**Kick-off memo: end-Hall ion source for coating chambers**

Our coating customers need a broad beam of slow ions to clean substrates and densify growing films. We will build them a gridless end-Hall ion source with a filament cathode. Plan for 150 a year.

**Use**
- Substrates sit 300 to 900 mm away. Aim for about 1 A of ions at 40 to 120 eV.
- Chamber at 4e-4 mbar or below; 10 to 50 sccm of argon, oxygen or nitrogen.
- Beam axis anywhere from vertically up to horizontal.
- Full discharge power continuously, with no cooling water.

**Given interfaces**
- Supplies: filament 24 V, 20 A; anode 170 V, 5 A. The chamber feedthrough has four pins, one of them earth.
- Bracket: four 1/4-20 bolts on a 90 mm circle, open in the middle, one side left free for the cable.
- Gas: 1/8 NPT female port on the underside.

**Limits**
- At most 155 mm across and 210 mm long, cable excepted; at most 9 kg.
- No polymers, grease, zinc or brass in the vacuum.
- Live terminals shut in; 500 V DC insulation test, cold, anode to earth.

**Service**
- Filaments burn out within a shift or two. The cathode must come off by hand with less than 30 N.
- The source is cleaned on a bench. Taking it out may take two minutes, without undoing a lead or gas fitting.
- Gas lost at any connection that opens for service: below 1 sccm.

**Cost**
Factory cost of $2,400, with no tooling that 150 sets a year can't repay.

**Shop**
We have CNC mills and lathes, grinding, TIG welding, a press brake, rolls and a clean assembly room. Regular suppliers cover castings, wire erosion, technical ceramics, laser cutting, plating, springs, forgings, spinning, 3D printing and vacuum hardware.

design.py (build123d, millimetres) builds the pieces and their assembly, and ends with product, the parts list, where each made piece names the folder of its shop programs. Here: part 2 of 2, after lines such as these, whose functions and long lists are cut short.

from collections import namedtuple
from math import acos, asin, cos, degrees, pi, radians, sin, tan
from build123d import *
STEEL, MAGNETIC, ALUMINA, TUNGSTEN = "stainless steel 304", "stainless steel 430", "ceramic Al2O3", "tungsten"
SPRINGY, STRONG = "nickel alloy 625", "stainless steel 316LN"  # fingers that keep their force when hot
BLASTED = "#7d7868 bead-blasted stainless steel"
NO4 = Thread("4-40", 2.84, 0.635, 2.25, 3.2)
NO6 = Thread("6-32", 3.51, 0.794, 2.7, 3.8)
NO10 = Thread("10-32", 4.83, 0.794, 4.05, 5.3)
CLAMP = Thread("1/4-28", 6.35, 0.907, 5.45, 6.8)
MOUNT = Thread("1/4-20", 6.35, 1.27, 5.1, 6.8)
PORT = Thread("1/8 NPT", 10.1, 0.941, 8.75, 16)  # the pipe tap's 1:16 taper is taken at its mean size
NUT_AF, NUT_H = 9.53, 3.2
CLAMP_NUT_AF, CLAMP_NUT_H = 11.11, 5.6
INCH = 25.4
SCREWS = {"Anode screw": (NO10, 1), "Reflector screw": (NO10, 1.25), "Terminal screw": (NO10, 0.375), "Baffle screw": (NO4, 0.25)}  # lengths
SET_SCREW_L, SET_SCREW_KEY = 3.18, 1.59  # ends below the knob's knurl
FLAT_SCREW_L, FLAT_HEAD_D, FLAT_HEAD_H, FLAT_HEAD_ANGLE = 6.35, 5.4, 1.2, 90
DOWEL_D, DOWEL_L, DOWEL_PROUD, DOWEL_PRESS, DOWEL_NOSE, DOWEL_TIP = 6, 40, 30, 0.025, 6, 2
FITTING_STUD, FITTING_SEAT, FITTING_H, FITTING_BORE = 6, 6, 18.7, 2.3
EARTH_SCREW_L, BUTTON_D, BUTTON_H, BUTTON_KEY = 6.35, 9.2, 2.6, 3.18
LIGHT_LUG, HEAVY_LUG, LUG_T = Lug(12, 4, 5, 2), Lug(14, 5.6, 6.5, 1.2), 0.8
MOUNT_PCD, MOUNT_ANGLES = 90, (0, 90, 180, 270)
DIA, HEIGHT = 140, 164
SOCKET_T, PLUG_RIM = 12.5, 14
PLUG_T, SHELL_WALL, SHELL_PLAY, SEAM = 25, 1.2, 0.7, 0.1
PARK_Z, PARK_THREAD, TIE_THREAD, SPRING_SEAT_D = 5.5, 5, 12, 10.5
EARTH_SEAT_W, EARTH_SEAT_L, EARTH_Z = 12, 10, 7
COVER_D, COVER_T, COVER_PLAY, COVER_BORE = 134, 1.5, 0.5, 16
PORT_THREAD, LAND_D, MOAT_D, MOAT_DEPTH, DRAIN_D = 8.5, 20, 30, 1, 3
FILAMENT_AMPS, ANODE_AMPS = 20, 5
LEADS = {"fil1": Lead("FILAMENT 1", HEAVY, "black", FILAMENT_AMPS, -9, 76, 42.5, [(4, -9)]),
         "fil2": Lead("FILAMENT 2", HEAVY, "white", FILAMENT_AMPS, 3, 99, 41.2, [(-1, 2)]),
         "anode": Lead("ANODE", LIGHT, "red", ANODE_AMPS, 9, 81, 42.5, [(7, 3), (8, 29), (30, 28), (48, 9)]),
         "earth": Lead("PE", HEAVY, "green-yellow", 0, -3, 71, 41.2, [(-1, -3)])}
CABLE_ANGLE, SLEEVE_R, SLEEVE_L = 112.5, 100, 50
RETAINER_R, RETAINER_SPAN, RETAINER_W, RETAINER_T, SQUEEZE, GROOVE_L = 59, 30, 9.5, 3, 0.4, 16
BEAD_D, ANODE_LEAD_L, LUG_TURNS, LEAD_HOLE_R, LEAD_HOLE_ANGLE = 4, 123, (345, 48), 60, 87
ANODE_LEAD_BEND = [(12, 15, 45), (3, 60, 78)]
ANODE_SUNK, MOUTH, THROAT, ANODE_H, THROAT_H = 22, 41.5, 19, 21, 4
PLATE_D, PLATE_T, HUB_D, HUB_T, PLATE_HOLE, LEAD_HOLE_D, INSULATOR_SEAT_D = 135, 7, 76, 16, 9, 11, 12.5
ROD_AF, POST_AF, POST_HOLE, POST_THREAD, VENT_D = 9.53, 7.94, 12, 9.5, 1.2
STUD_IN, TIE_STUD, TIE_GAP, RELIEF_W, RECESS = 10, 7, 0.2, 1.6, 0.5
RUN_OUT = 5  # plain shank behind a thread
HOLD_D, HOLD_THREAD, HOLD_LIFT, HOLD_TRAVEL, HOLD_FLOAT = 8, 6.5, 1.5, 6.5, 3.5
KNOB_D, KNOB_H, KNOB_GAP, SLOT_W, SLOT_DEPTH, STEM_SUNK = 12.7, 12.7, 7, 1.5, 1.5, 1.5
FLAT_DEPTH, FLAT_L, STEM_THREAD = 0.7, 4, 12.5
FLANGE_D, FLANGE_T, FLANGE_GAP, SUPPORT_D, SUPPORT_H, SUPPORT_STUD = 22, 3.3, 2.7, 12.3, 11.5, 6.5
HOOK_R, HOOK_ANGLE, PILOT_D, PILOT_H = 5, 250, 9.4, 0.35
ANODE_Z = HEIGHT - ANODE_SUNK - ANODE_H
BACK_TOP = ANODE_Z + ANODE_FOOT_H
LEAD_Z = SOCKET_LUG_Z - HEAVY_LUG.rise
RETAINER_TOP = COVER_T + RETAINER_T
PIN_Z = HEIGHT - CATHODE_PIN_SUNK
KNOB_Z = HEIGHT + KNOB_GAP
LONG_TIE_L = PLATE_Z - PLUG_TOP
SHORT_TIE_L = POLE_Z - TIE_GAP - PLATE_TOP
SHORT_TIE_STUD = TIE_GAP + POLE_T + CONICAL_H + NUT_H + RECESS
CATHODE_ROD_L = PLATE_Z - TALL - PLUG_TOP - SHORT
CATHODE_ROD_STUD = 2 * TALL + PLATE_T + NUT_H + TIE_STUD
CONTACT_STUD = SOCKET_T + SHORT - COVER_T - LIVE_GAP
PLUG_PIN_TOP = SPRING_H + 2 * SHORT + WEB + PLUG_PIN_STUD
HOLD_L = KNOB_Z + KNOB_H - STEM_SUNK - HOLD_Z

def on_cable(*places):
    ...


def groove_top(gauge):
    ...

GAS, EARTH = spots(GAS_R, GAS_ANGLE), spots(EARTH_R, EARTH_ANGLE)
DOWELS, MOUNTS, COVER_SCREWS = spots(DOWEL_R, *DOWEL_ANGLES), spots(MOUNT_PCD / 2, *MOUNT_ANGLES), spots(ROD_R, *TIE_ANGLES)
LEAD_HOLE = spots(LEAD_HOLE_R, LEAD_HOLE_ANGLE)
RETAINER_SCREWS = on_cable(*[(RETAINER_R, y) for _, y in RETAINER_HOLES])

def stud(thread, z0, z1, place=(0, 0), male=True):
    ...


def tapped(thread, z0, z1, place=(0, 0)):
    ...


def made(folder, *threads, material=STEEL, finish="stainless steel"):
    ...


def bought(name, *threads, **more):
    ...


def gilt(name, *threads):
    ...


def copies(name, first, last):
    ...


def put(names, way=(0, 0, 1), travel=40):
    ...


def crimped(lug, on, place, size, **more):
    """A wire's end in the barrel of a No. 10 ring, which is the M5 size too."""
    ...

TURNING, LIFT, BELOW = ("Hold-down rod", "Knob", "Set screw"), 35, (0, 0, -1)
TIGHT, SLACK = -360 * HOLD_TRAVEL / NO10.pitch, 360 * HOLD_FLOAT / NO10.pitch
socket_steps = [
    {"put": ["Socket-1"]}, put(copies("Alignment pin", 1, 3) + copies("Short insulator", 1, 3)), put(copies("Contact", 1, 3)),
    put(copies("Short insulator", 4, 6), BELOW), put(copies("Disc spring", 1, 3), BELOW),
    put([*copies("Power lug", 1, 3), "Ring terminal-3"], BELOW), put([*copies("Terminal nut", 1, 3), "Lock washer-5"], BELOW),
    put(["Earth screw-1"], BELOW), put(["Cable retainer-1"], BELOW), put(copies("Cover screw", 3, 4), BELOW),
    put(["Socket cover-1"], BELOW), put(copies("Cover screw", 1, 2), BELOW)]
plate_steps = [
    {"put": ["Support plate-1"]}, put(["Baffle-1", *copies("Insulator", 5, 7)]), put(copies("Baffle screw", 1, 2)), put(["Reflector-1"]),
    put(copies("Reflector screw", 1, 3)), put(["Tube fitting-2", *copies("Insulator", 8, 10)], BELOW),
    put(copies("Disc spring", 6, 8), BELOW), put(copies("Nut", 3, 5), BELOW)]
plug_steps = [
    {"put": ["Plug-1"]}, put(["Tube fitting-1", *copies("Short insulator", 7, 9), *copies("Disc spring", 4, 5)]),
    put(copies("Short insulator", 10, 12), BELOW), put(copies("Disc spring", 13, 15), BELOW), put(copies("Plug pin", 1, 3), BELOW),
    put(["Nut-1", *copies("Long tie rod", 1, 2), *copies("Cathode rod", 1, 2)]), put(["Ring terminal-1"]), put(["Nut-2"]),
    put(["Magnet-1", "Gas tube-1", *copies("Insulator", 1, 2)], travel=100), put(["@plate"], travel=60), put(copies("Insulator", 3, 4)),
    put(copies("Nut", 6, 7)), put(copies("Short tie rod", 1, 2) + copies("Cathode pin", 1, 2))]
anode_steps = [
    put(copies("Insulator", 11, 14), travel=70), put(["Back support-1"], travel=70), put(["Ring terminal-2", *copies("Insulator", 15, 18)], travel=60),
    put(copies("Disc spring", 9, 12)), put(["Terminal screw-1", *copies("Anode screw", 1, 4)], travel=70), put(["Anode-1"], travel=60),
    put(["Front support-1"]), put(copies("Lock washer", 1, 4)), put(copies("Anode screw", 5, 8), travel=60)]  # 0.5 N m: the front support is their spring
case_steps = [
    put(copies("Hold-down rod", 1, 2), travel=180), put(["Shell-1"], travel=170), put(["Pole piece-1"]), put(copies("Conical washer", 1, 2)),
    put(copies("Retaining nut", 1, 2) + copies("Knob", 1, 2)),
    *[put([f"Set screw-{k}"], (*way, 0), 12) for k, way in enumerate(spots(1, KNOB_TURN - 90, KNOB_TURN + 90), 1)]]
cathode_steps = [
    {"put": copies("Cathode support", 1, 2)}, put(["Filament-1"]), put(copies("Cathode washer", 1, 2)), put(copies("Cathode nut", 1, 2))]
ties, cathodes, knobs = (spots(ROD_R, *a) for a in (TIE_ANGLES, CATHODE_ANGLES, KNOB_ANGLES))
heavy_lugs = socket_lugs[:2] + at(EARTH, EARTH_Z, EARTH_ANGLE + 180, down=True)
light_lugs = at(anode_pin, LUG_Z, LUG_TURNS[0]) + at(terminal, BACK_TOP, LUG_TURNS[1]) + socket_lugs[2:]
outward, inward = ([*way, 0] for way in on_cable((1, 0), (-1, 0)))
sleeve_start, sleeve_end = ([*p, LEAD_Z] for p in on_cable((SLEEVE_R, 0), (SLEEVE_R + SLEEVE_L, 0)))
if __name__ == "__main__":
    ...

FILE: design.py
    power_cable = {
        "name": "Power cable", "after": "Power lug-1",
        "ends": {"fil1": crimped("Power lug-1", "Contact-1", heavy_lugs[0], HEAVY_LUG),
                 "fil2": crimped("Power lug-2", "Contact-2", heavy_lugs[1], HEAVY_LUG),
                 "anode": crimped("Ring terminal-3", "Contact-3", light_lugs[2], LIGHT_LUG),
                 "earth": crimped("Power lug-3", "Socket-1", heavy_lugs[2], HEAVY_LUG),
                 "feedthrough": {"by": "open", "at": sleeve_end, "out": inward}},
        "holds": {**{f"{end} grip": {"by": "Cable retainer-1", "after": "Cable retainer-1", "along": outward,
                                     "at": [*on_cable((RETAINER_R, lead.lane))[0], (RETAINER_TOP + groove_top(lead.gauge)) / 2]}
                     for end, lead in LEADS.items()},
                  "sleeve": {"at": sleeve_start, "along": outward}},
        "runs": [*[{"via": [end, lead.free, *[[*p, LEAD_Z] for p in on_cable(*lead.bends)], f"{end} grip"], "dressed": True}
                   for end, lead in LEADS.items()],
                 *[[f"{end} grip", lead.fan, "sleeve"] for end, lead in LEADS.items()],
                 {"via": ["sleeve", SLEEVE_L, "feedthrough"], "cover": "grey braid"}],
        "wires": [[lead.net, f"{end}.1", f"feedthrough.{pin}", f"{lead.gauge.name} flex 600 V mica-glass {lead.colour}", lead.amps]
                  for pin, (end, lead) in enumerate(LEADS.items(), 1)]}
    # Solid wire keeps the S that takes up growth, clear of magnet, shell and hold-down rod. The support plate goes down over its upper lug.
    anode_lead = {
        "name": "Anode lead", "after": "Ring terminal-1",
        "ends": {"pin": crimped("Ring terminal-1", "Plug pin-3", light_lugs[0], LIGHT_LUG),
                 "support": crimped("Ring terminal-2", "Back support-1", light_lugs[1], LIGHT_LUG, after="Ring terminal-2")},
        "runs": [{"via": ["pin", ANODE_LEAD_L, *ANODE_LEAD_BEND, [*LEAD_HOLE[0], BACK_TOP + LIGHT_LUG.rise], "support"], "dressed": True}],
        "cables": [{"kind": "1x1.5 nickel wire in alumina beads, white", "d": BEAD_D, "from": "pin", "to": "support",
                    "cores": [["ANODE", "1", "1", "white", ANODE_AMPS]]}]}

    product = {
        "name": "End-Hall ion source",
        "yearly": 150,
        "pieces": {
            "Socket": made("socket", tapped(PORT, COVER_T, COVER_T + PORT_THREAD, GAS[0]), tapped(NO10, EARTH_Z, SOCKET_T, EARTH[0]),
                           *[tapped(NO4, RETAINER_TOP, SOCKET_T, p) for p in RETAINER_SCREWS],
                           *[tapped(t, COVER_T, SOCKET_T, p) for t, places in ((NO10, knobs), (MOUNT, MOUNTS), (NO4, COVER_SCREWS)) for p in places]),
            "Socket cover": made("socket_cover"),
            "Cable retainer": made("cable_retainer"),
            "Contact": made("contact", stud(NO10, -CONTACT_STUD, -RUN_OUT), finish="gold"),
            "Plug pin": made("plug_pin", stud(NO10, RUN_OUT, PLUG_PIN_TOP), material=SPRINGY, finish="gold"),
            "Plug": made("plug", *[tapped(NO10, PLUG_T - TIE_THREAD, PLUG_T, p) for p in ties],
                         *[tapped(NO10, PARK_Z, PARK_Z + PARK_THREAD, p) for p in knobs], material=MAGNETIC),
            "Shell": made("shell", material=MAGNETIC, finish="#77757a bead-blasted stainless steel"),
            "Pole piece": made("pole_piece", material=MAGNETIC, finish="brushed stainless steel"),
            "Support plate": made("support_plate"),
            "Baffle": made("baffle"),
            "Reflector": made("reflector", finish=BLASTED),
            "Back support": made("back_support"),
            "Anode": made("anode", finish=BLASTED),
            "Front support": made("front_support", finish=BLASTED),
            "Insulator": made("insulator", material=ALUMINA, finish="white ceramic"),
            "Short insulator": made("short_insulator", material=ALUMINA, finish="white ceramic"),
            "Long tie rod": made("long_tie_rod", stud(NO10, -STUD_IN, -RELIEF_W), stud(NO10, LONG_TIE_L + RUN_OUT, LONG_TIE_L + PLATE_T + TIE_STUD),
                                 finish="gold"),
            "Short tie rod": made("short_tie_rod", tapped(NO10, 0, POST_THREAD), stud(NO10, SHORT_TIE_L + RUN_OUT, SHORT_TIE_L + SHORT_TIE_STUD)),
            "Cathode rod": made("cathode_rod", tapped(NO10, 0, POST_THREAD), stud(NO10, CATHODE_ROD_L + 2 * RUN_OUT, CATHODE_ROD_L + CATHODE_ROD_STUD),
                                finish="gold"),
            "Cathode pin": made("cathode_pin", tapped(NO10, 0, POST_THREAD)),
            "Hold-down rod": made("hold_down_rod", stud(NO10, 0, HOLD_THREAD), stud(NO10, HOLD_L - STEM_THREAD, HOLD_L)),  # its lower thread is gold-plated
            "Knob": made("knob", tapped(NO10, 0, KNOB_H)),
            "Cathode support": made("cathode_support", stud(CLAMP, FLANGE_T + SUPPORT_H + PILOT_H + RELIEF_W, FLANGE_T + SUPPORT_H + SUPPORT_STUD),
                                    material=STRONG),
            "Gas tube": made("gas_tube"),
            "Filament": made("filament", material=TUNGSTEN, finish="tungsten"),  # the wire is warmed for bending
            "Magnet": bought("Alnico 5 rod magnet 19 x 80", material="Alnico 5", grams=165),
            "Alignment pin": bought(f"bullet-nose dowel pin {DOWEL_D} m6 x {DOWEL_L}, stainless"),
            "Tube fitting": bought("compression fitting 1/8 tube x 10-32, stainless 316", stud(NO10, 0, -FITTING_STUD)),
            "Ring terminal": bought("ring terminal No. 10, AWG 16-14, bare nickel", material="nickel alloy 200", finish="nickel"),
            "Power lug": bought("offset ring terminal No. 10, AWG 12-10, bare nickel", material="nickel alloy 200", finish="nickel"),
            **dict.fromkeys(("Nut", "Terminal nut", "Retaining nut"), gilt("hex nut 10-32", tapped(NO10, 0, NUT_H))),
            "Cathode nut": gilt("hex nut 1/4-28", tapped(CLAMP, 0, CLAMP_NUT_H)),
            "Cathode washer": bought("flat washer 1/4, stainless"),
            "Conical washer": bought("conical spring washer No. 10, 11.1 x 5.6 x 0.4, 0.8 high, alloy 718", material="nickel alloy 718"),
            "Disc spring": bought("disc spring 10 x 5.2 x 0.5, 0.75 high, alloy 718", material="nickel alloy 718"),
            "Cover screw": gilt("undercut flat head screw 4-40 x 1/4", stud(NO4, FLAT_HEAD_H, FLAT_SCREW_L)),
            "Earth screw": gilt("button head socket screw 10-32 x 1/4", stud(NO10, 0, -EARTH_SCREW_L)),
            "Lock washer": gilt("split lock washer No. 10"),
            "Set screw": gilt("socket set screw 6-32 x 1/8", stud(NO6, 0, SET_SCREW_L)),
            **{name: gilt(f"socket cap screw {t.name} x {inches} in", stud(t, 0, -inches * INCH)) for name, (t, inches) in SCREWS.items()},
        },
        "bodies": {
            "socket": [name for step in socket_steps for name in step["put"]],
            "source": [name for step in plug_steps + plate_steps + anode_steps + case_steps for name in step["put"]
                       if not name.startswith(("@", *TURNING))],
            **{f"knob {k}": [f"{name}-{k}" for name in TURNING] for k in (1, 2)},
            "cathode": [name for step in cathode_steps for name in step["put"]],
        },
        "joins": [*[[dowel, "Socket-1", "press"] for dowel in copies("Alignment pin", 1, 3)], ["Magnet-1", "Plug-1", "magnet"],
                  *[["Gas tube-1", fitting, "crimp"] for fitting in copies("Tube fitting", 1, 2)]],  # ferrules that the fittings' nuts swage on
        "joints": [
            {"name": "unplug", "type": "slide", "on": "socket", "moves": "source", "at": [0, 0, SOCKET_T], "axis": [0, 0, 1], "range": [0, LIFT],
             "comes_out": True, "holds_by": ["Plug pin-1", "Contact-1"]},  # its weight and the pins' grip keep it down until the knobs clamp it
            # the plug's thread only parks a rod; after two and a half turns the socket's thread takes over and carries the load
            *[{"name": f"knob {k}", "type": "screw", "on": "source", "moves": f"knob {k}", "at": [*p, KNOB_Z], "axis": [0, 0, 1], "pitch": NO10.pitch,
               "range": [TIGHT, SLACK]} for k, p in enumerate(knobs, 1)],
            {"name": "cathode", "type": "slide", "on": "source", "moves": "cathode", "at": [*cathodes[0], PIN_Z], "axis": [0, 0, 1], "range": [0, LIFT],
             "comes_out": True, "holds_by": ["Cathode support-1", "Cathode pin-1"]},
        ],
        "stops": [{"joint": "unplug", "at": 0, "between": ["Plug-1", "Socket-1"]},
                  {"joint": "cathode", "at": 0, "between": ["Cathode support-1", "Cathode pin-1"]},
                  *[{"joint": f"knob {k}", "at": end, "between": [f"Hold-down rod-{k}", other]}
                    for k in (1, 2) for end, other in ((TIGHT, f"Disc spring-{3 + k}"), (SLACK, "Pole piece-1"))]],
        "harnesses": [power_cable, anode_lead],
        "order": [*socket_steps,
                  {"group": "plate", "steps": plate_steps},
                  {"group": "body", "steps": plug_steps + anode_steps + case_steps}, put(["@body"]),
                  {"group": "cathode", "steps": cathode_steps}, put(["@cathode"])],
        "show": [{"move": {"knob 1": TIGHT, "knob 2": TIGHT}, "seconds": 1.2}, {"light": True, "seconds": 1.5}, {"light": False, "seconds": 0.2},
                 {"move": {"knob 1": 0, "knob 2": 0}, "seconds": 1}, {"move": {"cathode": LIFT}, "seconds": 0.8},
                 {"move": {"unplug": LIFT}, "seconds": 1}, {"move": {"unplug": 0, "cathode": 0}, "seconds": 1}],
        "part_of": "vacuum coating chamber",
        "spec": {
            "size": [DIA, DIA, 188], "mbar": 4e-4, "meets": ["Ar", "N2", "O2 plasma"], "range_c": [20, 850],
            "volts": 170, "watts": 875,
            "mates": [["Socket-1", MOUNT.name], ["Socket-1", f"PCD {MOUNT_PCD}"], ["Socket-1", PORT.name]],
            "wetted": ["Socket-1", "Plug-1", *copies("Tube fitting", 1, 2), "Gas tube-1", "Support plate-1", "Baffle-1", "Reflector-1", "Anode-1",
                       "Back support-1", "Front support-1", "Pole piece-1", "Filament-1"],  # gas path and plasma; all else sees the chamber's gas
            "hot": {"Filament-1": 2400, "Anode-1": 850},  # the filament's coil; its ends are cooled by the clamps
            "flows": [{"of": "argon", "bar": 0.013, "in": [*GAS[0], COVER_T + 1], "out": [0, 0, ANODE_Z + THROAT_H], "bore": 1.5}],
        },
    }
